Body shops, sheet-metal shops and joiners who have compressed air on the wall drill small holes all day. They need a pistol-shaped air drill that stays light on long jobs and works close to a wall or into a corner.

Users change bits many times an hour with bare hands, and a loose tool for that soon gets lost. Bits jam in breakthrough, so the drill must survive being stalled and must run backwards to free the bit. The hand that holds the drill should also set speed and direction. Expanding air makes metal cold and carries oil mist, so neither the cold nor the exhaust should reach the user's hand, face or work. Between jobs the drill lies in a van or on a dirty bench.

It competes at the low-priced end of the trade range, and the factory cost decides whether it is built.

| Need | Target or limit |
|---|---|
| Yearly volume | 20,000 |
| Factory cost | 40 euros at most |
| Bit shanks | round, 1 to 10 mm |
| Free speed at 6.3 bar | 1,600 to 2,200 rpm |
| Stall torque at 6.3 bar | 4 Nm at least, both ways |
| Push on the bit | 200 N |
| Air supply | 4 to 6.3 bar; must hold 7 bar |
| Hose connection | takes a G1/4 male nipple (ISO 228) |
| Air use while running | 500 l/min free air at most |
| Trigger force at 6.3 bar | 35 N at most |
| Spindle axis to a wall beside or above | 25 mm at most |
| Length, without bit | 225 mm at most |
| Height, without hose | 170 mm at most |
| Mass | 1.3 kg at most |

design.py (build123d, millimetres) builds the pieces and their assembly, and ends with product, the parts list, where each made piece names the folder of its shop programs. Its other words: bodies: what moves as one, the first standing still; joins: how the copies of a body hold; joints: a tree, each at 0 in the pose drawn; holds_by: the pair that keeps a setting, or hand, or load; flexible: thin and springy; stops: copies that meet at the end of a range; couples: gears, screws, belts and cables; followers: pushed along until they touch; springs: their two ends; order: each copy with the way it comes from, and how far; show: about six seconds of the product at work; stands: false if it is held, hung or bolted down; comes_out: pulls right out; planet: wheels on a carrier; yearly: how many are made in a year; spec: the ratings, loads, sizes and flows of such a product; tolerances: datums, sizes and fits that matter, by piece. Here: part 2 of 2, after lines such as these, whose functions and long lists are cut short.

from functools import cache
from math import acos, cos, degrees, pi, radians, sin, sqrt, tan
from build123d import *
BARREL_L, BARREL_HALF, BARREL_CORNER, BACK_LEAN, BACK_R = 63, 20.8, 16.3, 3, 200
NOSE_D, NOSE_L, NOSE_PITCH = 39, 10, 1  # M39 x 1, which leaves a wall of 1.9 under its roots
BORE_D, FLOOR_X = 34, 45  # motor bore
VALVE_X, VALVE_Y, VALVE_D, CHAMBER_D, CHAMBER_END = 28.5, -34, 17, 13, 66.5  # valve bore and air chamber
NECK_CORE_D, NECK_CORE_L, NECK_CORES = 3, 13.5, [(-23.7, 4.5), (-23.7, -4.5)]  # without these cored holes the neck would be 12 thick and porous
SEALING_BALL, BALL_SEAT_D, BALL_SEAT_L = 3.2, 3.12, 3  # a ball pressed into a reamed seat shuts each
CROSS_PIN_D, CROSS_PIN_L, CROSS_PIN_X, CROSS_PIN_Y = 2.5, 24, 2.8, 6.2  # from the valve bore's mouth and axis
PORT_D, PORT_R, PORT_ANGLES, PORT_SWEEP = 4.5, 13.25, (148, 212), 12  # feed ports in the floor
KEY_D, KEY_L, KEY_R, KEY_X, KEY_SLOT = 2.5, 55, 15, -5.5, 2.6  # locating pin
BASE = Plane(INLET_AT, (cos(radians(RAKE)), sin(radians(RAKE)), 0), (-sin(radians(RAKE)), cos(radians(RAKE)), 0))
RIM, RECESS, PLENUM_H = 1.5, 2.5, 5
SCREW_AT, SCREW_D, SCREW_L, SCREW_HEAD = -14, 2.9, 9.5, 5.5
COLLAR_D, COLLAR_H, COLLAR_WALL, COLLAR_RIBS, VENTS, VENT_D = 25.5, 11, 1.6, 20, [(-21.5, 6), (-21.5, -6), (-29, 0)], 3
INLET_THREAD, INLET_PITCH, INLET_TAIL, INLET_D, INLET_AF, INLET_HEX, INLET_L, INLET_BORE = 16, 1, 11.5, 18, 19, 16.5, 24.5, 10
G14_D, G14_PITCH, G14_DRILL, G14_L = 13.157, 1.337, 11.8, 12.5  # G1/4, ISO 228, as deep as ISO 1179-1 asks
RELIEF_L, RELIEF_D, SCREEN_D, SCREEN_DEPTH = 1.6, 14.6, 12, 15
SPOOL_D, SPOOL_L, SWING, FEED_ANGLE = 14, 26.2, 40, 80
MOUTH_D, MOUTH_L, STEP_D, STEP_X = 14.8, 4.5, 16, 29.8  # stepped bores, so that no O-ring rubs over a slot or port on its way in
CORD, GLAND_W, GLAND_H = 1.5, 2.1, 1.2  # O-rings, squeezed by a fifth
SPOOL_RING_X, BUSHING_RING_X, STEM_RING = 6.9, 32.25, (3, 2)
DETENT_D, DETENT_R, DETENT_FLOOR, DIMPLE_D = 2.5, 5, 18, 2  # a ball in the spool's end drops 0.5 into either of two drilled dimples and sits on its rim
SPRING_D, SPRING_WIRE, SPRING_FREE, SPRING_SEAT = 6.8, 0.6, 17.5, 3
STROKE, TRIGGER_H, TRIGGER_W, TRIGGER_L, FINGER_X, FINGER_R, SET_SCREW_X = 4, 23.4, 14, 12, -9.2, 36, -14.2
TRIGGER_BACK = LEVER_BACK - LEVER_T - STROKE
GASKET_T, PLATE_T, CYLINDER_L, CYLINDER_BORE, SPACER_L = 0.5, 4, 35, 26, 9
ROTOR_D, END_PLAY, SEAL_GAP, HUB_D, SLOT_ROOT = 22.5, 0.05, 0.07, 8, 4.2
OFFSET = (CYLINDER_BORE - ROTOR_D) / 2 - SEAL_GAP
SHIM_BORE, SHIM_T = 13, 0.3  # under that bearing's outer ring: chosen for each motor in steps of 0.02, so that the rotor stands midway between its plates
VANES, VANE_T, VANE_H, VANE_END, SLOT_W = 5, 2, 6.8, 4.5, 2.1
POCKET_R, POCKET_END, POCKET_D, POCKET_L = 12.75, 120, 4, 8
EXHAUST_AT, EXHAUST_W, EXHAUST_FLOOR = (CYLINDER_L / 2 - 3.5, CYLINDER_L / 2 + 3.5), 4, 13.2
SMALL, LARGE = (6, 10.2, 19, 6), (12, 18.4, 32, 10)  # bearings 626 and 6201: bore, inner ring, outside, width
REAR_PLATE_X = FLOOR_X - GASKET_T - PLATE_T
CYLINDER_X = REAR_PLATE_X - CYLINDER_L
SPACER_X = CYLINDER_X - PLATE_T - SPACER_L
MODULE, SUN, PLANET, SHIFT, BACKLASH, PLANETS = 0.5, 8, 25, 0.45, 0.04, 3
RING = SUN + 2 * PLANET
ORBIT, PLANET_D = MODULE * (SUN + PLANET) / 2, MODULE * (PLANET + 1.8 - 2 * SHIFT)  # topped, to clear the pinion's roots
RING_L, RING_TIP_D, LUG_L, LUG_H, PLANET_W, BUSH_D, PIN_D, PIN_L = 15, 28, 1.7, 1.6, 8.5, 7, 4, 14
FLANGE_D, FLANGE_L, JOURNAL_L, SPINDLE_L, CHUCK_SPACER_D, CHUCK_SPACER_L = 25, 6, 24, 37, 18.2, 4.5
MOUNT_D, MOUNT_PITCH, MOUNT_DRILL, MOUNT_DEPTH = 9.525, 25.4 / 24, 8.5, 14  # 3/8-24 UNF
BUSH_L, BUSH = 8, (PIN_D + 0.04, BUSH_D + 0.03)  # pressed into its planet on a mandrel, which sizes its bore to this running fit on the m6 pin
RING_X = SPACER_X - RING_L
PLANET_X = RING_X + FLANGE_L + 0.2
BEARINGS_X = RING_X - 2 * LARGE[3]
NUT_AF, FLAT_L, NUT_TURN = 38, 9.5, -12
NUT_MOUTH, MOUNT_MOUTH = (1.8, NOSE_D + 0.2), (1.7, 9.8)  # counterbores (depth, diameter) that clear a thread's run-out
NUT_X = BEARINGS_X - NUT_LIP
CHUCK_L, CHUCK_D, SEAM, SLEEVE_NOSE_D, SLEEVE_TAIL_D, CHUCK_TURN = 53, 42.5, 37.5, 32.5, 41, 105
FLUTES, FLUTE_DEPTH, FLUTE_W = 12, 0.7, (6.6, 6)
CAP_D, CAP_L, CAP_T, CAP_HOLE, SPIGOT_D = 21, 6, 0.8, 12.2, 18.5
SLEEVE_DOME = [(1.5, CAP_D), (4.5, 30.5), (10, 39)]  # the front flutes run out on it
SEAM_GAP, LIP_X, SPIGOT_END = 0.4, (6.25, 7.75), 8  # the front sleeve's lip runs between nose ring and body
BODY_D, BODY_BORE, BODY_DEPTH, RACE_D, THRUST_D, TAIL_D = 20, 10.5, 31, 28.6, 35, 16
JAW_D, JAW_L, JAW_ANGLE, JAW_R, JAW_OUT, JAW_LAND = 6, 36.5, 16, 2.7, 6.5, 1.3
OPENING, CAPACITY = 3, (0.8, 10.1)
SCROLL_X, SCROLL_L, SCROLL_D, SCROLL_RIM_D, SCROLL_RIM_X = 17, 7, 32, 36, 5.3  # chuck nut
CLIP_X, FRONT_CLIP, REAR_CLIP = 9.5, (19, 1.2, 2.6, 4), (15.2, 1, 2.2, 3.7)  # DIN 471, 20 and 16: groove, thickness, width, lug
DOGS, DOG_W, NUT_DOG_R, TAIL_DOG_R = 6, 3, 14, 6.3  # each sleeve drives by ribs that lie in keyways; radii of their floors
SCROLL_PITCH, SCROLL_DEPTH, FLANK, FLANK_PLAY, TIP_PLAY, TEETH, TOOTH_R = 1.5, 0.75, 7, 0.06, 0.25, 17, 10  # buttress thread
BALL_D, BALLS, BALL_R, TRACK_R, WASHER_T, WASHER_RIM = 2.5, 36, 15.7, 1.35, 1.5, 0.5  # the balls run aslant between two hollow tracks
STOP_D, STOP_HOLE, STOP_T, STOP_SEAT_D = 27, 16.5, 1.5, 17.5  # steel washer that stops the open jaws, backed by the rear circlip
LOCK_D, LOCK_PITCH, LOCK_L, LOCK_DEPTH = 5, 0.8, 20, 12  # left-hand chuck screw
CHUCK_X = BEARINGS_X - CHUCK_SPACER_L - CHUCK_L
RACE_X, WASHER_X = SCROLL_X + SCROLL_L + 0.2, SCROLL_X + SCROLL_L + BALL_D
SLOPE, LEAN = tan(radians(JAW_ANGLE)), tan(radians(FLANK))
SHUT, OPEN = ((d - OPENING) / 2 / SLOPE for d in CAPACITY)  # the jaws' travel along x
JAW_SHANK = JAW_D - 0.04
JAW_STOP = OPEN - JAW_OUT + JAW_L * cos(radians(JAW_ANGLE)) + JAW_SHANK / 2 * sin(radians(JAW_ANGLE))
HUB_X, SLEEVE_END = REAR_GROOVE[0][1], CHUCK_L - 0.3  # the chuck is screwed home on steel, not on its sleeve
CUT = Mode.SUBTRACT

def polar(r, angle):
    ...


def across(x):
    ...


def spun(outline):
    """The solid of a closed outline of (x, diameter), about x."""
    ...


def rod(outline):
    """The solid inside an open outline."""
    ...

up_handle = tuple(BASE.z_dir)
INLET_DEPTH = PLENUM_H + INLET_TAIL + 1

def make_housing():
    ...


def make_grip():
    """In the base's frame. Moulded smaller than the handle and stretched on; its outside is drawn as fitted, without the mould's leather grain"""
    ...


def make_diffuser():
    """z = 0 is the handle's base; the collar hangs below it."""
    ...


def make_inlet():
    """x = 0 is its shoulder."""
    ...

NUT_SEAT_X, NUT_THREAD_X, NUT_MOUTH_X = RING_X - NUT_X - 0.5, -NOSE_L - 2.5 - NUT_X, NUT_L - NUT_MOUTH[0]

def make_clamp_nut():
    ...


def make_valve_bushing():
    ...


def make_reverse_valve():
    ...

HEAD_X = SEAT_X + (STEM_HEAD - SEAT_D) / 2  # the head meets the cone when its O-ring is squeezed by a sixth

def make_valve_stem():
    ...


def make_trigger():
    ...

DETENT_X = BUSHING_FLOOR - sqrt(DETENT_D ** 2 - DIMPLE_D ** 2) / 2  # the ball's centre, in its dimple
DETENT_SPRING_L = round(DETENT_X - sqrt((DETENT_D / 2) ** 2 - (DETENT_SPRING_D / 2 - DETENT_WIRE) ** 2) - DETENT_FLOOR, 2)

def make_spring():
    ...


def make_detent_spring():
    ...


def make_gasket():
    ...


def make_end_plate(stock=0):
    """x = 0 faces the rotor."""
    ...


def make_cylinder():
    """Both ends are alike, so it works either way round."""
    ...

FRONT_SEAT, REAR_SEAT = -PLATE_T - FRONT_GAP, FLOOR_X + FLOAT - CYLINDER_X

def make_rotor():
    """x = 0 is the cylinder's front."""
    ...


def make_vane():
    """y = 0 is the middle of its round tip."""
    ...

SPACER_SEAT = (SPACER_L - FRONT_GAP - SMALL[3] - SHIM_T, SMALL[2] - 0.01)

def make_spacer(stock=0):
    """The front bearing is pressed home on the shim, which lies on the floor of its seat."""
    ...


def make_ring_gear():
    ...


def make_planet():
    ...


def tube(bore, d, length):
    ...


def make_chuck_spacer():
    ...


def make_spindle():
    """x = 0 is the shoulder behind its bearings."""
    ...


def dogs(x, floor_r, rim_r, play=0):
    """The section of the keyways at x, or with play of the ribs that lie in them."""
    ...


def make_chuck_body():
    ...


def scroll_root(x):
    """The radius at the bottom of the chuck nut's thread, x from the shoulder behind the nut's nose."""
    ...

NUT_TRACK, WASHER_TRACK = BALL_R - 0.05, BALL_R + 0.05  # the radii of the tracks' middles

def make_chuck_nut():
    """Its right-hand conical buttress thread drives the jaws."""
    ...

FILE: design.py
JAW_TIP_R = JAW_R - JAW_OUT * SLOPE
JAW_PLACE = Pos(-JAW_OUT, JAW_TIP_R) * Rot(0, 0, JAW_ANGLE)

def jaw_grooves(k):
    """The bottoms of the grooves of jaw k, in the chuck's frame; each jaw's lie a third of a pitch further back."""
    depth = (SCROLL_PITCH * (1 - SLOPE) + 2 * FLANK_PLAY) / (1 + LEAN)
    return [(SCROLL_X + x + depth * LEAN - FLANK_PLAY, scroll_root(x) - depth) for x in (SCROLL_PITCH * (n + k / 3 - 9) for n in range(TEETH))]


def jaw(k, stock=0):
    level = Plane(JAW_PLACE.inverse())
    with BuildPart() as part:
        add(rod([(0, JAW_D - 1), (0.5, JAW_SHANK + 2 * stock), (JAW_L, JAW_SHANK + 2 * stock)]))
        groove = spun([(0, 2 * TOOTH_R), (1.3, 2 * TOOTH_R + 2.6), (-1.3 * LEAN, 2 * TOOTH_R + 2.6)])
        add([level * Pos(x, r - TOOTH_R) * Rot(180, 0, 0) * groove for x, r in jaw_grooves(k)], mode=CUT)
        with BuildSketch(Plane(level.location * across(-JAW_OUT - 2).location)):  # the gripping land between two faces at 120 degrees
            land, fall = OPENING / 2 - stock, JAW_D * tan(pi / 6)
            Polygon((land, JAW_LAND / 2), (land + fall, JAW_LAND / 2 + JAW_D), (-JAW_D, JAW_D), (-JAW_D, -JAW_D), (land + fall, -JAW_LAND / 2 - JAW_D), (land, -JAW_LAND / 2), align=None)
        extrude(amount=JAW_L, mode=CUT)
    return part.part


def make_jaw_a():
    return jaw(0)


def make_jaw_b():
    return jaw(1)


def make_jaw_c():
    return jaw(2)


def make_thrust_washer():
    with BuildPart() as part:
        with BuildSketch():
            with Locations((-WASHER_RIM, RACE_D / 2 + 0.05)):
                Rectangle(WASHER_RIM + WASHER_T, (THRUST_D - RACE_D - 0.1) / 2, align=Align.MIN)
            with Locations((-TRACK_R, WASHER_TRACK + 2)):
                SlotCenterToCenter(4, 2 * TRACK_R, rotation=90, mode=CUT)
        revolve(axis=Axis.X)
    return part.part


def make_jaw_stop():
    return tube(STOP_HOLE, STOP_D, STOP_T)


CAP = [(0, CAP_D - 2), (0.3, CAP_D - 0.7), (1, CAP_D), (CAP_L, CAP_D)]
CAP_BORE = [(0, CAP_HOLE), (CAP_T, CAP_HOLE), (CAP_T, SPIGOT_D), (CAP_L, SPIGOT_D)]


def make_nose_ring():
    with BuildPart() as part:
        add(spun(CAP + CAP_BORE[::-1]))
    return part.part


def fluted(line, flute_x, flute_l, flute_w, first_depth=FLUTE_DEPTH):
    """A sleeve's outside through three points (x, diameter), with flutes that narrow to a round tip."""
    def hull(*depths):
        points = [(x, d / 2 - less) for (x, d), less in zip(line, depths)]
        edges = [Edge.make_three_point_arc(*points), *Wire.make_polygon([points[-1], (line[-1][0], 0), (line[0][0], 0), points[0]], close=False).edges()]
        return Solid.revolve(Face(Wire(edges)), 360, Axis.X)

    with BuildPart() as part:
        add(hull(0, 0, 0))
        with BuildSketch(*(Plane((flute_x, *polar(12, a)), (1, 0, 0), (0, *polar(1, a))) for a in range(15, 360, 360 // FLUTES))):
            Ellipse(flute_l, flute_w / 2)
        extrude(amount=12, mode=CUT)
        add(hull(first_depth, FLUTE_DEPTH, FLUTE_DEPTH))
    return part.part


SLEEVE_ROOM = [(LIP_X[0], SPIGOT_D + 0.55), (LIP_X[1], SPIGOT_D + 0.65), (LIP_X[1], 28.6), (SCROLL_X, SCROLL_D - 1.6), (SCROLL_X, SCROLL_D - 0.1), (SCROLL_X + SCROLL_RIM_X - 0.2, SCROLL_D - 0.06), (SCROLL_X + SCROLL_RIM_X - 0.2, SCROLL_RIM_D + 0.3), (SEAM, SCROLL_RIM_D + 0.9)]


def make_front_sleeve():
    with BuildPart() as part:
        add(fluted([(2, SLEEVE_NOSE_D), (20, CHUCK_D - 2.8), (SEAM - SEAM_GAP / 2, CHUCK_D)], 0, SEAM - 3.5, FLUTE_W[0], 0.1))
        with BuildSketch():
            with BuildLine():
                ThreePointArc(*((x, d / 2) for x, d in SLEEVE_DOME))
                Polyline((SLEEVE_DOME[-1][0], SLEEVE_DOME[-1][1] / 2), (SEAM, CHUCK_D), (SEAM, 0), (SLEEVE_DOME[0][0], 0), (SLEEVE_DOME[0][0], CAP_D / 2))
            make_face()
        revolve(axis=Axis.X, mode=Mode.INTERSECT)
        add(rod([(2, CAP_D + 0.7), (LIP_X[0], CAP_D + 0.5), *SLEEVE_ROOM]), mode=CUT)
        end = SLEEVE_ROOM[-2][0]
        add(extrude(dogs(end, NUT_DOG_R, SCROLL_D / 2 + 1, 0.2), amount=LIP_X[1] - end, taper=-0.5, mode=Mode.PRIVATE) & rod(SLEEVE_ROOM))
    return part.part


def make_rear_sleeve():
    back = SLEEVE_END - 2.2
    with BuildPart() as part:
        add(fluted([(SEAM + SEAM_GAP / 2, CHUCK_D), (46, CHUCK_D - 0.5), (SLEEVE_END, SLEEVE_TAIL_D)], CHUCK_L + 2, CHUCK_L - SEAM - 1, FLUTE_W[1]))
        add(rod([(SEAM, SCROLL_RIM_D + 0.9), (HUB_X, SCROLL_RIM_D + 0.6)]), mode=CUT)
        with BuildSketch(across(HUB_X)):  # hub and ribs
            Circle(SCROLL_RIM_D / 2 - 0.4)
            Circle(TAIL_D / 2 + 2, mode=CUT)
            with PolarLocations(TAIL_D / 2, 6):
                Rectangle(12, 1.3, align=(Align.MIN, Align.CENTER), mode=CUT)
        extrude(amount=back - HUB_X, taper=1, mode=CUT)
        ribs = extrude(dogs(HUB_X, TAIL_DOG_R, TAIL_D / 2 + 1, 0.2), amount=SLEEVE_END - HUB_X, taper=-0.5, mode=Mode.PRIVATE)
        add(rod([(HUB_X, TAIL_D + 0.06), (SLEEVE_END, TAIL_D - 0.1)]) - ribs, mode=CUT)
    return part.part


# Bought parts


def o_ring(bore, cord=CORD):
    return Rot(0, 90, 0) * Solid.make_torus((bore + cord) / 2, cord / 2)


def pin(d, length):
    return Rot(0, -90, 0) * rod([(0, d - 0.6), (0.3, d), (length - 0.3, d), (length, d - 0.6)])


def make_planet_bush():
    return spun([(0, BUSH[0]), (0, BUSH[1] - 0.6), (0.3, BUSH[1]), (BUSH_L - 0.3, BUSH[1]), (BUSH_L, BUSH[1] - 0.6), (BUSH_L, BUSH[0])])


def circlip(groove, thickness, width, lug):
    with BuildPart() as part:
        with BuildSketch(across(0)):
            with Locations((-width / 4, 0)):
                Circle(groove / 2 + 0.75 * width)
            with PolarLocations((groove + lug) / 2 - 0.2, 2, -18, 72):
                Circle(lug / 2)
                Circle(lug / 4, mode=CUT)
            Circle(groove / 2, mode=CUT)
            Rectangle(groove, width, align=(Align.MIN, Align.CENTER), mode=CUT)
        extrude(amount=thickness)
    return part.part


def make_diffuser_screw():
    with BuildPart() as part:
        add(Rot(0, 90, 0) * rod([(0, SCREW_HEAD), ((SCREW_HEAD - SCREW_D) / 2, SCREW_D), (SCREW_L - 2, SCREW_D), (SCREW_L, 0.6)]))
        with PolarLocations(0, 2, 0, 180):
            Box(2.8, 0.7, 2.4, mode=CUT)
    return part.part


def hex_socket(outline, af, depth):
    with BuildPart() as part:
        add(Rot(0, 90, 0) * rod(outline))
        with BuildSketch(Plane.XY.offset(-outline[0][0])):
            RegularPolygon(af / 2, 6, major_radius=False)
        extrude(amount=-depth, mode=CUT)
    return part.part


def make_screen():
    with BuildPart() as part:
        with BuildSketch():
            Circle(SCREEN_D / 2)
            with GridLocations(2.2, 2.2, 3, 3):
                Rectangle(1.9, 1.9, mode=CUT)
        extrude(amount=0.5)
    return part.part


def make_dust_plug():
    with BuildPart() as part:
        add(Rot(0, 90, 0) * spun([(-3.2, 8.6), (-3.2, 16), (-2.6, 17), (-1.2, 17), (-0.8, 14.5), (0, 14.5), (0, G14_D), (7, G14_D), (7, 0), (5.5, 0), (5.5, 8)]))
    return part.part


def vane_r(angle):
    """How far the middle of a vane's tip stands from the rotor's axis."""
    y, z = polar(OFFSET, angle)
    return y + sqrt((CYLINDER_BORE / 2 - VANE_T / 2 - 0.005) ** 2 - z ** 2)

if __name__ == "__main__":
    lying = Pos(0, 0, BARREL_HALF)
    at = lambda x: lying * Pos(x, 0, 0)
    along = Rot(0, 90, 0)  # turns z onto x
    valve, chuck, base = at(VALVE_X) * Pos(0, VALVE_Y), at(CHUCK_X) * Rot(CHUCK_TURN, 0, 0), lying * BASE.location
    spool, inlet = valve * Rot(SWING, 0, 0), base * Pos(0, 0, PLENUM_H) * along
    small_x, large_x = (CYLINDER_X + FRONT_SEAT - SMALL[3], CYLINDER_X + REAR_SEAT), (BEARINGS_X, BEARINGS_X + LARGE[3])
    vane_angles, jaw_angles = range(0, 360, 360 // VANES), (0, 120, 240)
    orbit = [Pos(0, *polar(ORBIT, a)) * Rot(a * (1 + SUN / PLANET), 0, 0) for a in range(0, 360, 360 // PLANETS)]
    plate, vane, planet, bush, ball = make_end_plate(), make_vane(), make_planet(), make_planet_bush(), Solid.make_sphere(BALL_D / 2)
    assembly = Compound(children=[
        lying * make_housing(),  # Housing-1
        *[at(VALVE_X + SEALING_BALL / 2) * Pos(0, y, z) * Solid.make_sphere(SEALING_BALL / 2) for y, z in NECK_CORES],  # Sealing ball
        base * make_grip(),  # Grip-1
        base * make_diffuser(),  # Diffuser-1
        base * Pos(SCREW_AT, 0, 0) * Rot(180, 0, 0) * make_diffuser_screw(),  # Diffuser screw-1
        inlet * Rot(30, 0, 0) * make_inlet(),  # Inlet bushing-1
        inlet * Pos(INLET_L - SCREEN_DEPTH, 0, 0) * along * make_screen(),  # Inlet screen-1
        inlet * Pos(INLET_L, 0, 0) * along * make_dust_plug(),  # Dust plug-1
        valve * make_valve_bushing(),  # Valve bushing-1
        valve * Pos(BUSHING_RING_X, 0, 0) * o_ring(STEP_D - 2 * CORD),  # Bore O-ring-1
        spool * make_reverse_valve(),  # Reverse valve-1
        spool * Pos(SPOOL_RING_X, 0, 0) * o_ring(SPOOL_D - 2 * CORD),  # Spool O-ring-1
        spool * Pos(DETENT_FLOOR, -DETENT_R, 0) * along * make_detent_spring(),  # Detent spring-1
        spool * Pos(DETENT_X, -DETENT_R, 0) * Solid.make_sphere(DETENT_D / 2),  # Detent ball-1
        valve * Pos(CROSS_PIN_X, CROSS_PIN_Y, -CROSS_PIN_L / 2) * tube(1.5, CROSS_PIN_D, CROSS_PIN_L),  # Cross pin-1
        valve * make_valve_stem(),  # Valve stem-1
        valve * Pos(HEAD_X - STEM_RING[1] / 2, 0, 0) * o_ring(*STEM_RING),  # Stem O-ring-1
        valve * Pos(TRIGGER_BACK, 0, 0) * along * make_spring(),  # Trigger spring-1
        valve * Pos(TRIGGER_BACK, 0, 0) * make_trigger(),  # Trigger-1
        valve * Pos(SET_SCREW_X, -10, 0) * Rot(90, 0, 0) * hex_socket([(0, 4), (7.5, 4), (8, 3.1)], 2, 3),  # Set screw-1
        at(FLOOR_X - GASKET_T) * Plane.YZ.location * make_gasket(),  # Gasket-1
        *[place * plate for place in (at(REAR_PLATE_X), at(CYLINDER_X) * Rot(0, 180, 0))],  # End plate
        at(CYLINDER_X) * make_cylinder(),  # Cylinder-1
        at(KEY_X) * Pos(0, -KEY_R) * along * pin(KEY_D, KEY_L),  # Locating pin-1
        at(CYLINDER_X) * make_rotor(),  # Rotor-1
        *[at(CYLINDER_X + END_PLAY) * Rot(a, 0, 0) * Pos(0, vane_r(a)) * vane for a in vane_angles],  # Vane
        *[at(x) * along * tube(*SMALL[:2], SMALL[3]) for x in small_x],  # Rotor bearing inner
        *[at(x) * along * tube(SMALL[1] + 0.6, *SMALL[2:]) for x in small_x],  # Rotor bearing outer
        at(SPACER_X + SPACER_SEAT[0]) * along * tube(SHIM_BORE, SMALL[2] - 0.1, SHIM_T),  # Rotor shim-1
        at(SPACER_X) * make_spacer(),  # Spacer-1
        at(RING_X) * make_ring_gear(),  # Ring gear-1
        *[at(PLANET_X) * place * planet for place in orbit],  # Planet
        *[at(PLANET_X + (PLANET_W - BUSH_L) / 2) * place * bush for place in orbit],  # Planet bush
        *[at(RING_X + 0.5) * place * along * pin(PIN_D, PIN_L) for place in orbit],  # Planet pin
        at(RING_X) * make_spindle(),  # Spindle-1
        *[at(x) * along * tube(*LARGE[:2], LARGE[3]) for x in large_x],  # Spindle bearing inner
        *[at(x) * along * tube(LARGE[1] + 0.6, *LARGE[2:]) for x in large_x],  # Spindle bearing outer
        at(NUT_X) * Rot(NUT_TURN, 0, 0) * make_clamp_nut(),  # Clamp nut-1
        at(CHUCK_X + CHUCK_L) * make_chuck_spacer(),  # Chuck spacer-1
        chuck * make_chuck_body(),  # Chuck body-1
        chuck * Rot(jaw_angles[0], 0, 0) * JAW_PLACE * make_jaw_a(),  # Jaw A-1
        chuck * Rot(jaw_angles[1], 0, 0) * JAW_PLACE * make_jaw_b(),  # Jaw B-1
        chuck * Rot(jaw_angles[2], 0, 0) * JAW_PLACE * make_jaw_c(),  # Jaw C-1
        chuck * Pos(SCROLL_X, 0, 0) * make_chuck_nut(),  # Chuck nut-1
        *[chuck * Pos(WASHER_X - BALL_D / 2, *polar(BALL_R, 360 * k / BALLS)) * ball for k in range(BALLS)],  # Thrust ball
        chuck * Pos(WASHER_X, 0, 0) * make_thrust_washer(),  # Thrust washer-1
        chuck * Pos(JAW_STOP, 0, 0) * along * make_jaw_stop(),  # Jaw stop-1
        chuck * Pos(CLIP_X, 0, 0) * circlip(*FRONT_CLIP),  # Front circlip-1
        chuck * Pos(JAW_STOP + STOP_T, 0, 0) * circlip(*REAR_CLIP),  # Rear circlip-1
        chuck * make_front_sleeve(),  # Front sleeve-1
        chuck * make_rear_sleeve(),  # Rear sleeve-1
        chuck * make_nose_ring(),  # Nose ring-1
        chuck * Pos(BODY_DEPTH, 0, 0) * Rot(0, -90, 0) * hex_socket([(-5, 8.5), (0, 8.5), (0, LOCK_D), (LOCK_L, LOCK_D)], 4, 2.5),  # Chuck screw-1
    ])

X, BACK = [1, 0, 0], [-1, 0, 0]
DOWN = [-v for v in up_handle]
on_axis = lambda x, y=0, z=0: [x, y, z + BARREL_HALF]
in_valve = lambda x, y=0, z=0: on_axis(VALVE_X + x, VALVE_Y + y, z)
in_handle = lambda x, height: on_axis(*BASE.from_local_coords((x, 0, height)))
copies = lambda name, count: [f"{name}-{k + 1}" for k in range(count)]
made = lambda name, material, finish, **more: {name: {"folder": name.lower().replace(" ", "_"), "material": material, "finish": finish, **more}}
thread = lambda male, d, pitch, start, end: {"male": male, "d": d, "pitch": pitch, "from": list(start), "to": list(end)}
x_thread = lambda male, d, pitch, start, end: thread(male, d, pitch, (start, 0, 0), (end, 0, 0))
seal = lambda bore, cord=CORD: {"bought": f"ORING {bore:g}x{cord}", "material": "rubber NBR", "finish": "black rubber"}
put = lambda names, way, travel, **more: {"put": names if isinstance(names, list) else [names], "from": way, "travel": travel, **more}
JAWS = ["Jaw A-1", "Jaw B-1", "Jaw C-1"]
jaw_way = [[cos(radians(JAW_ANGLE)), *polar(sin(radians(JAW_ANGLE)), CHUCK_TURN + 120 * k)] for k in range(3)]
in_detent = lambda x: in_valve(x, *polar(-DETENT_R, SWING))
clip = lambda d, sizes: {"bought": f"DIN 471 circlip {d} x {sizes[1]}", "material": "spring steel", "finish": "blackened steel", "flexible": True}
supply, feed_pocket = in_handle(0, PLENUM_H - INLET_L + G14_L), lambda side: on_axis(REAR_PLATE_X - 3, *polar(POCKET_R, side * PORT_ANGLES[0]))
turns = lambda x: 360 * x / SCROLL_PITCH
RATIO = 1 + RING / SUN
STEEL, CASE, ALLOY, SINTERED, NYLON = "free-cutting steel 11SMnPb30", "case-hardening steel 16MnCr5", "alloy steel 42CrMo4", "sintered steel", "PA6-GF30"

product = {
    "name": "Reversible air drill with 10 mm keyless chuck",
    "yearly": 20000,
    "stands": False,
    "pieces": {
        **made("Housing", "aluminium A380", "#1f2c72 paint", threads=[
            x_thread(True, NOSE_D, NOSE_PITCH, -NOSE_L, -2),
            thread(False, INLET_THREAD, INLET_PITCH, BASE.from_local_coords((0, 0, PLENUM_H)), BASE.from_local_coords((0, 0, INLET_DEPTH)))]),
        **made("Grip", "rubber NBR", "#38373a rubber"),
        **made("Diffuser", NYLON, "#24201f plastic"),
        **made("Inlet bushing", STEEL, "blackened steel", threads=[x_thread(True, INLET_THREAD, INLET_PITCH, -INLET_TAIL, -RELIEF_L), x_thread(False, G14_D, G14_PITCH, INLET_L - G14_L, INLET_L)]),
        **made("Clamp nut", STEEL, "blackened steel", threads=[x_thread(False, NOSE_D, NOSE_PITCH, NUT_THREAD_X, NUT_MOUTH_X)]),
        **made("Valve bushing", "brass C360", "brass"),
        **made("Reverse valve", "zinc", "nickel"),
        **made("Valve stem", "stainless steel 304", "stainless steel"),
        **made("Trigger", "zinc", "nickel"),
        **made("Trigger spring", "spring steel", "steel"),
        **made("Gasket", "card", "#6b4a32 plastic"),  # oil-proof fibre jointing, matt brown
        **made("End plate", SINTERED, "steel"),
        **made("Cylinder", CASE, "steel"),
        **made("Rotor", CASE, "steel"),
        **made("Vane", "phenolic laminate", "#7a4a22 plastic"),
        **made("Spacer", SINTERED, "steel"),
        **made("Ring gear", SINTERED, "steel"),
        **made("Planet", CASE, "steel"),
        **made("Detent spring", "spring steel", "steel"),
        **made("Spindle", ALLOY, "steel", threads=[x_thread(True, MOUNT_D, MOUNT_PITCH, -SPINDLE_L, -JOURNAL_L - 1.7)]),
        **made("Chuck spacer", SINTERED, "steel"),
        **made("Chuck body", "steel C45", "blackened steel", threads=[x_thread(False, MOUNT_D, MOUNT_PITCH, CHUCK_L - MOUNT_DEPTH, CHUCK_L - MOUNT_MOUTH[0])]),
        **made("Jaw A", ALLOY, "steel"),
        **made("Jaw B", ALLOY, "steel"),
        **made("Jaw C", ALLOY, "steel"),
        **made("Chuck nut", CASE, "steel"),
        **made("Thrust washer", "bearing steel 100Cr6", "steel"),
        **made("Jaw stop", "spring steel", "steel"),
        **made("Front sleeve", NYLON, "#332f2e plastic"),
        **made("Rear sleeve", NYLON, "#332f2e plastic"),
        **made("Nose ring", STEEL, "chrome"),
        "Rotor bearing inner": {"bought": "BEARING 626", "grams": 2.5},
        "Rotor bearing outer": {"bought": "BEARING 626", "grams": 5.5},
        "Spindle bearing inner": {"bought": "BEARING 6201", "grams": 11},
        "Spindle bearing outer": {"bought": "BEARING 6201", "grams": 26},
        "Rotor shim": {"bought": f"precision shim ring {SHIM_BORE} x {SMALL[2]} x {SHIM_T}", "material": "spring steel", "finish": "steel"},
        "Planet bush": {"bought": f"oil-filled sintered bronze bush {PIN_D} x {BUSH_D} x {BUSH_L}", "material": "sintered bronze", "finish": "bronze"},
        "Front circlip": clip(BODY_D, FRONT_CLIP),
        "Rear circlip": clip(TAIL_D, REAR_CLIP),
        "Planet pin": {"bought": f"ISO 8734 hardened dowel pin {PIN_D} x {PIN_L}", "material": "bearing steel 100Cr6", "finish": "steel"},
        "Cross pin": {"bought": f"ISO 8752 spring pin {CROSS_PIN_D} x {CROSS_PIN_L}", "material": "spring steel", "finish": "blackened steel"},
        "Locating pin": {"bought": f"hardened and ground pin {KEY_D} x {KEY_L}", "material": "tool steel O1", "finish": "steel"},
        "Set screw": {"bought": "ISO4026 M4x8", "finish": "blackened steel"},
        "Diffuser screw": {"bought": f"ISO 7050 countersunk tapping screw ST{SCREW_D} x {SCREW_L}", "material": "steel", "finish": "blackened steel", "threads": [thread(True, SCREW_D, -1.1, (0, 0, -1.3), (0, 0, -SCREW_L))]},
        "Chuck screw": {"bought": f"left-hand socket cap screw M{LOCK_D} x {LOCK_L}", "material": "steel", "finish": "blackened steel", "threads": [thread(True, LOCK_D, LOCK_PITCH, (0, 0, 0), (0, 0, -LOCK_L))]},  # this thread and its hole are left-handed
        "Dust plug": {"bought": "G1/4 threaded dust plug", "material": "HDPE", "finish": "#35302d plastic", "threads": [thread(True, G14_D, G14_PITCH, (0, 0, 0), (0, 0, -7))]},  # for storage only: the hose nipple takes its place
        "Inlet screen": {"bought": f"wire mesh strainer disc {SCREEN_D}", "material": "stainless steel 304", "finish": "stainless steel", "flexible": True},
        "Detent ball": {"bought": f"BALL {DETENT_D}"},
        "Sealing ball": {"bought": f"BALL {SEALING_BALL}"},
        "Thrust ball": {"bought": f"BALL {BALL_D}"},
        "Bore O-ring": seal(STEP_D - 2 * CORD),
        "Spool O-ring": seal(SPOOL_D - 2 * CORD),
        "Stem O-ring": seal(*STEM_RING),
    },
    "bodies": {
        "frame": ["Housing-1"],
        "trigger": ["Trigger-1", "Valve stem-1", "Set screw-1", "Stem O-ring-1"],
        "spool": ["Reverse valve-1", "Spool O-ring-1", "Detent spring-1"],
        "detent": ["Detent ball-1"],
        "plug": ["Dust plug-1"],
        "rotor": ["Rotor-1", *copies("Rotor bearing inner", 2)],
        **{f"vane {k}": [f"Vane-{k}"] for k in range(1, VANES + 1)},
        **{f"planet {k}": [f"Planet-{k}", f"Planet bush-{k}"] for k in range(1, PLANETS + 1)},
        "spindle": ["Spindle-1", *copies("Planet pin", PLANETS), *copies("Spindle bearing inner", 2), "Chuck spacer-1", "Chuck body-1", "Chuck screw-1", "Thrust washer-1", "Jaw stop-1", "Rear sleeve-1", "Nose ring-1",
                    "Front circlip-1", "Rear circlip-1", *copies("Thrust ball", BALLS)],  # the balls roll round at half the sleeve's speed
        "sleeve": ["Front sleeve-1", "Chuck nut-1"],
        **{f"jaw {k + 1}": [name] for k, name in enumerate(JAWS)},
    },
    "joins": [[*pair, "press"] for pair in [
        ("Grip-1", "Housing-1"),  # stretched on
        ("Sealing ball-1", "Housing-1"), ("Sealing ball-2", "Housing-1"), ("Cross pin-1", "Housing-1"), ("Inlet screen-1", "Inlet bushing-1"),
        ("Rotor bearing outer-1", "Spacer-1"), *((f"Rotor bearing inner-{k}", "Rotor-1") for k in (1, 2)), *((f"Spindle bearing inner-{k}", "Spindle-1") for k in (1, 2)),
        *((f"Planet pin-{k}", "Spindle-1") for k in (1, 2, 3)), *((f"Planet bush-{k}", f"Planet-{k}") for k in (1, 2, 3)),
        ("Nose ring-1", "Chuck body-1"), ("Rear sleeve-1", "Chuck body-1"), ("Front sleeve-1", "Chuck nut-1")]]
    + [["Inlet bushing-1", "Housing-1", "glue"], ["Clamp nut-1", "Housing-1", "glue"], ["Set screw-1", "Trigger-1", "glue"]],  # anaerobic sealant, and a locker that a spanner undoes, in their threads
    "joints": [
        {"name": "plug", "type": "screw", "on": "frame", "moves": "plug", "at": in_handle(0, 0), "axis": DOWN, "pitch": G14_PITCH, "range": [0, 2000], "comes_out": True},
        {"name": "trigger", "type": "slide", "on": "frame", "moves": "trigger", "at": in_valve(0), "axis": X, "range": [0, STROKE]},
        {"name": "reverse", "type": "hinge", "on": "frame", "moves": "spool", "at": in_valve(0), "axis": BACK, "range": [0, 2 * SWING], "holds_by": ["Detent ball-1", "Valve bushing-1"]},
        {"name": "detent", "type": "slide", "on": "spool", "moves": "detent", "at": in_detent(DETENT_X), "axis": X, "range": [-0.6, 0.05]},
        {"name": "rotor", "type": "hinge", "on": "frame", "moves": "rotor", "at": on_axis(CYLINDER_X), "axis": BACK},
        *({"name": f"vane {k + 1}", "type": "slide", "on": "rotor", "moves": f"vane {k + 1}", "at": on_axis(CYLINDER_X + CYLINDER_L / 2), "axis": [0, *polar(1, a)],
           "holds_by": "load", "range": [vane_r(180) - vane_r(a) - 0.05, vane_r(0) - vane_r(a) + 0.05]} for k, a in enumerate(range(0, 360, 360 // VANES))),
        {"name": "spindle", "type": "hinge", "on": "frame", "moves": "spindle", "at": on_axis(RING_X), "axis": BACK},
        *({"name": f"planet {k + 1}", "type": "hinge", "on": "spindle", "moves": f"planet {k + 1}", "at": on_axis(PLANET_X, *polar(ORBIT, 120 * k)), "axis": BACK} for k in range(PLANETS)),
        {"name": "sleeve", "type": "hinge", "on": "spindle", "moves": "sleeve", "at": on_axis(CHUCK_X + SCROLL_X), "axis": BACK, "range": [turns(SHUT), turns(OPEN)]},
        *({"name": f"jaw {k + 1}", "type": "slide", "on": "spindle", "moves": f"jaw {k + 1}", "at": on_axis(CHUCK_X, *polar(JAW_R, CHUCK_TURN + 120 * k)), "axis": jaw_way[k],
           "range": [x / cos(radians(JAW_ANGLE)) for x in (SHUT, OPEN)]} for k in range(3)),
    ],
    "stops": [
        {"joint": "trigger", "at": 0, "between": ["Valve stem-1", "Valve bushing-1"]},
        {"joint": "trigger", "at": STROKE, "between": ["Trigger-1", "Reverse valve-1"]},
        *({"joint": "reverse", "at": a, "between": ["Reverse valve-1", "Housing-1"]} for a in (0, 2 * SWING)),
        *({"joint": f"jaw {k + 1}", "at": OPEN / cos(radians(JAW_ANGLE)), "between": [name, "Jaw stop-1"]} for k, name in enumerate(JAWS)),
    ],
    "couples": [
        {"follows": "spindle", "drive": "rotor", "ratio": 1 / RATIO, "between": ["Planet-1", "Rotor-1"], "planet": True},
        *({"follows": f"planet {k}", "drive": "spindle", "ratio": -RING / PLANET, "between": [f"Planet-{k}", "Ring gear-1"], "planet": True} for k in (1, 2, 3)),
        *({"follows": f"jaw {k + 1}", "drive": "sleeve", "ratio": SCROLL_PITCH / 360 / cos(radians(JAW_ANGLE)), "between": [name, "Chuck nut-1"]} for k, name in enumerate(JAWS)),
    ],
    "followers": [
        {"joint": "detent", "between": ["Detent ball-1", "Valve bushing-1"], "toward": 1},
        *({"joint": f"vane {k}", "between": [f"Vane-{k}", "Cylinder-1"], "toward": 1} for k in range(1, VANES + 1)),  # pushed out by the air under them and by their spin
    ],
    "springs": [{"copy": "Trigger spring-1", "from": ["trigger", in_valve(TRIGGER_BACK)], "to": ["spool", in_valve(SPRING_SEAT)]},
                {"copy": "Detent spring-1", "from": ["spool", in_detent(DETENT_FLOOR)], "to": ["detent", in_detent(DETENT_FLOOR + DETENT_SPRING_L)]}],

    "order": [
        put("Housing-1", [0, 0, 1], 10),
        put(copies("Sealing ball", 2), BACK, 20),
        put("Grip-1", DOWN, 90),
        {"group": "cartridge", "steps": [
            put("Reverse valve-1", X, 10), put("Spool O-ring-1", X, 25), put("Detent spring-1", X, 12), put("Detent ball-1", X, 5),
            put("Valve bushing-1", X, 30), put("Bore O-ring-1", X, 6),
            {"group": "stem", "steps": [put("Valve stem-1", X, 10), put("Stem O-ring-1", BACK, 55)]}, put("@stem", X, 55)]},
        put("@cartridge", BACK, 80, turn={"at": in_valve(0), "axis": BACK, "angle": SWING}),
        put("Cross pin-1", [0, 0, 1], 30),
        put("Trigger spring-1", BACK, 30),
        put("Trigger-1", BACK, 35),
        put("Set screw-1", [0, -1, 0], 20),
        put("Diffuser-1", DOWN, 10),
        put("Diffuser screw-1", DOWN, 25),
        put("Inlet bushing-1", DOWN, 35),
        put("Inlet screen-1", DOWN, 20),
        put("Locating pin-1", BACK, 70),
        put("Gasket-1", BACK, 70),  # down the pin, and seen to lie flat before the motor follows
        {"group": "motor", "steps": [
            put("Rotor-1", X, 10), put("End plate-1", X, 15), put(["Rotor bearing inner-2", "Rotor bearing outer-2"], X, 10),
            put("Cylinder-1", BACK, 60), put(copies("Vane", VANES), BACK, 60), put("End plate-2", BACK, 25),
            {"group": "front bearing", "steps": [put("Spacer-1", X, 10), put("Rotor shim-1", X, 10), put(["Rotor bearing inner-1", "Rotor bearing outer-1"], X, 10)]},
            put("@front bearing", BACK, 20)]},
        put("@motor", BACK, 70),
        put("Ring gear-1", BACK, 20),
        {"group": "carrier", "steps": [
            put("Spindle-1", X, 10), put(copies("Planet pin", PLANETS), X, 10),
            *(put([f"Spindle bearing inner-{k}", f"Spindle bearing outer-{k}"], BACK, 45) for k in (2, 1)),
            *(step for k in (1, 2, 3) for step in ({"group": f"wheel {k}", "steps": [put(f"Planet-{k}", X, 10), put(f"Planet bush-{k}", X, 10)]}, put(f"@wheel {k}", X, 12)))]},
        put("@carrier", BACK, 25),  # the gears are packed with 3 cm3 of lithium grease with molybdenum
        put("Clamp nut-1", BACK, 70),
        put("Chuck spacer-1", BACK, 25),
        {"group": "chuck", "steps": [
            put("Chuck body-1", X, 10),
            put("Chuck screw-1", BACK, 55),  # it slides forward in the bore as the chuck is screwed on, and is then driven between the opened jaws
            *(put(name, jaw_way[k], 45) for k, name in enumerate(JAWS)),
            put("Thrust washer-1", BACK, 45), *(put(copies("Thrust ball", BALLS)[k::2], BACK, 45) for k in (0, 1)),
            put("Chuck nut-1", BACK, 42, lead=SCROLL_PITCH, at=on_axis(CHUCK_X)),
            put("Front circlip-1", BACK, 20), put("Front sleeve-1", BACK, 50), put("Nose ring-1", BACK, 20), put("Jaw stop-1", X, 15), put("Rear circlip-1", X, 15), put("Rear sleeve-1", X, 20)]},
        put("@chuck", BACK, 20),
        put("Dust plug-1", DOWN, 12),
    ],
    "show": [
        {"move": {"sleeve": turns(9)}, "seconds": 1.2},
        {"move": {"sleeve": 0}, "seconds": 1},
        {"move": {"reverse": 2 * SWING}, "seconds": 0.4},  # forward
        {"move": {"trigger": STROKE}, "seconds": 0.3},
        {"move": {"rotor": 720 * RATIO}, "seconds": 1.5, "steady": True},
        {"move": {"trigger": 0}, "seconds": 0.3},
        {"move": {"reverse": 0}, "seconds": 0.4},  # reverse
        {"move": {"trigger": STROKE}, "seconds": 0.3},
        {"move": {"rotor": 0}, "seconds": 1.5, "steady": True},
        {"move": {"trigger": 0}, "seconds": 0.3},
    ],
    "tolerances": {"Spacer": {"features": [{"at": [SPACER_L - SMALL[3] / 2, SPACER_SEAT[1] / 2, 0], "size": [-0.018, 0.003]}]}},  # 19 N7, which grips the front bearing
    "spec": {
        "grams": 1130,
        "mates": [["Inlet bushing-1", "G1/4"]],
        "loads": [{"in": "Housing-1", "bar": 7}, {"joint": "spindle", "newton_metres": 5}, {"on": "Chuck body-1", "newtons": 200, "way": X}],
        "flows": [
            {"of": "air", "bar": 6.3, "in": supply, "out": feed_pocket(-1), "open": {"plug": 2000, "trigger": STROKE}, "shut": {"plug": 2000, "trigger": 0}, "bore": 3.9},
            {"of": "air", "bar": 6.3, "in": supply, "out": feed_pocket(1), "open": {"plug": 2000, "trigger": STROKE, "reverse": 2 * SWING}, "shut": {"plug": 2000, "trigger": 0, "reverse": 2 * SWING}, "bore": 3.9},
            {"of": "air", "bar": 1, "in": on_axis(CYLINDER_X + EXHAUST_AT[0], EXHAUST_FLOOR + 2), "out": in_handle(VENTS[2][0], 1)}],
    },
}
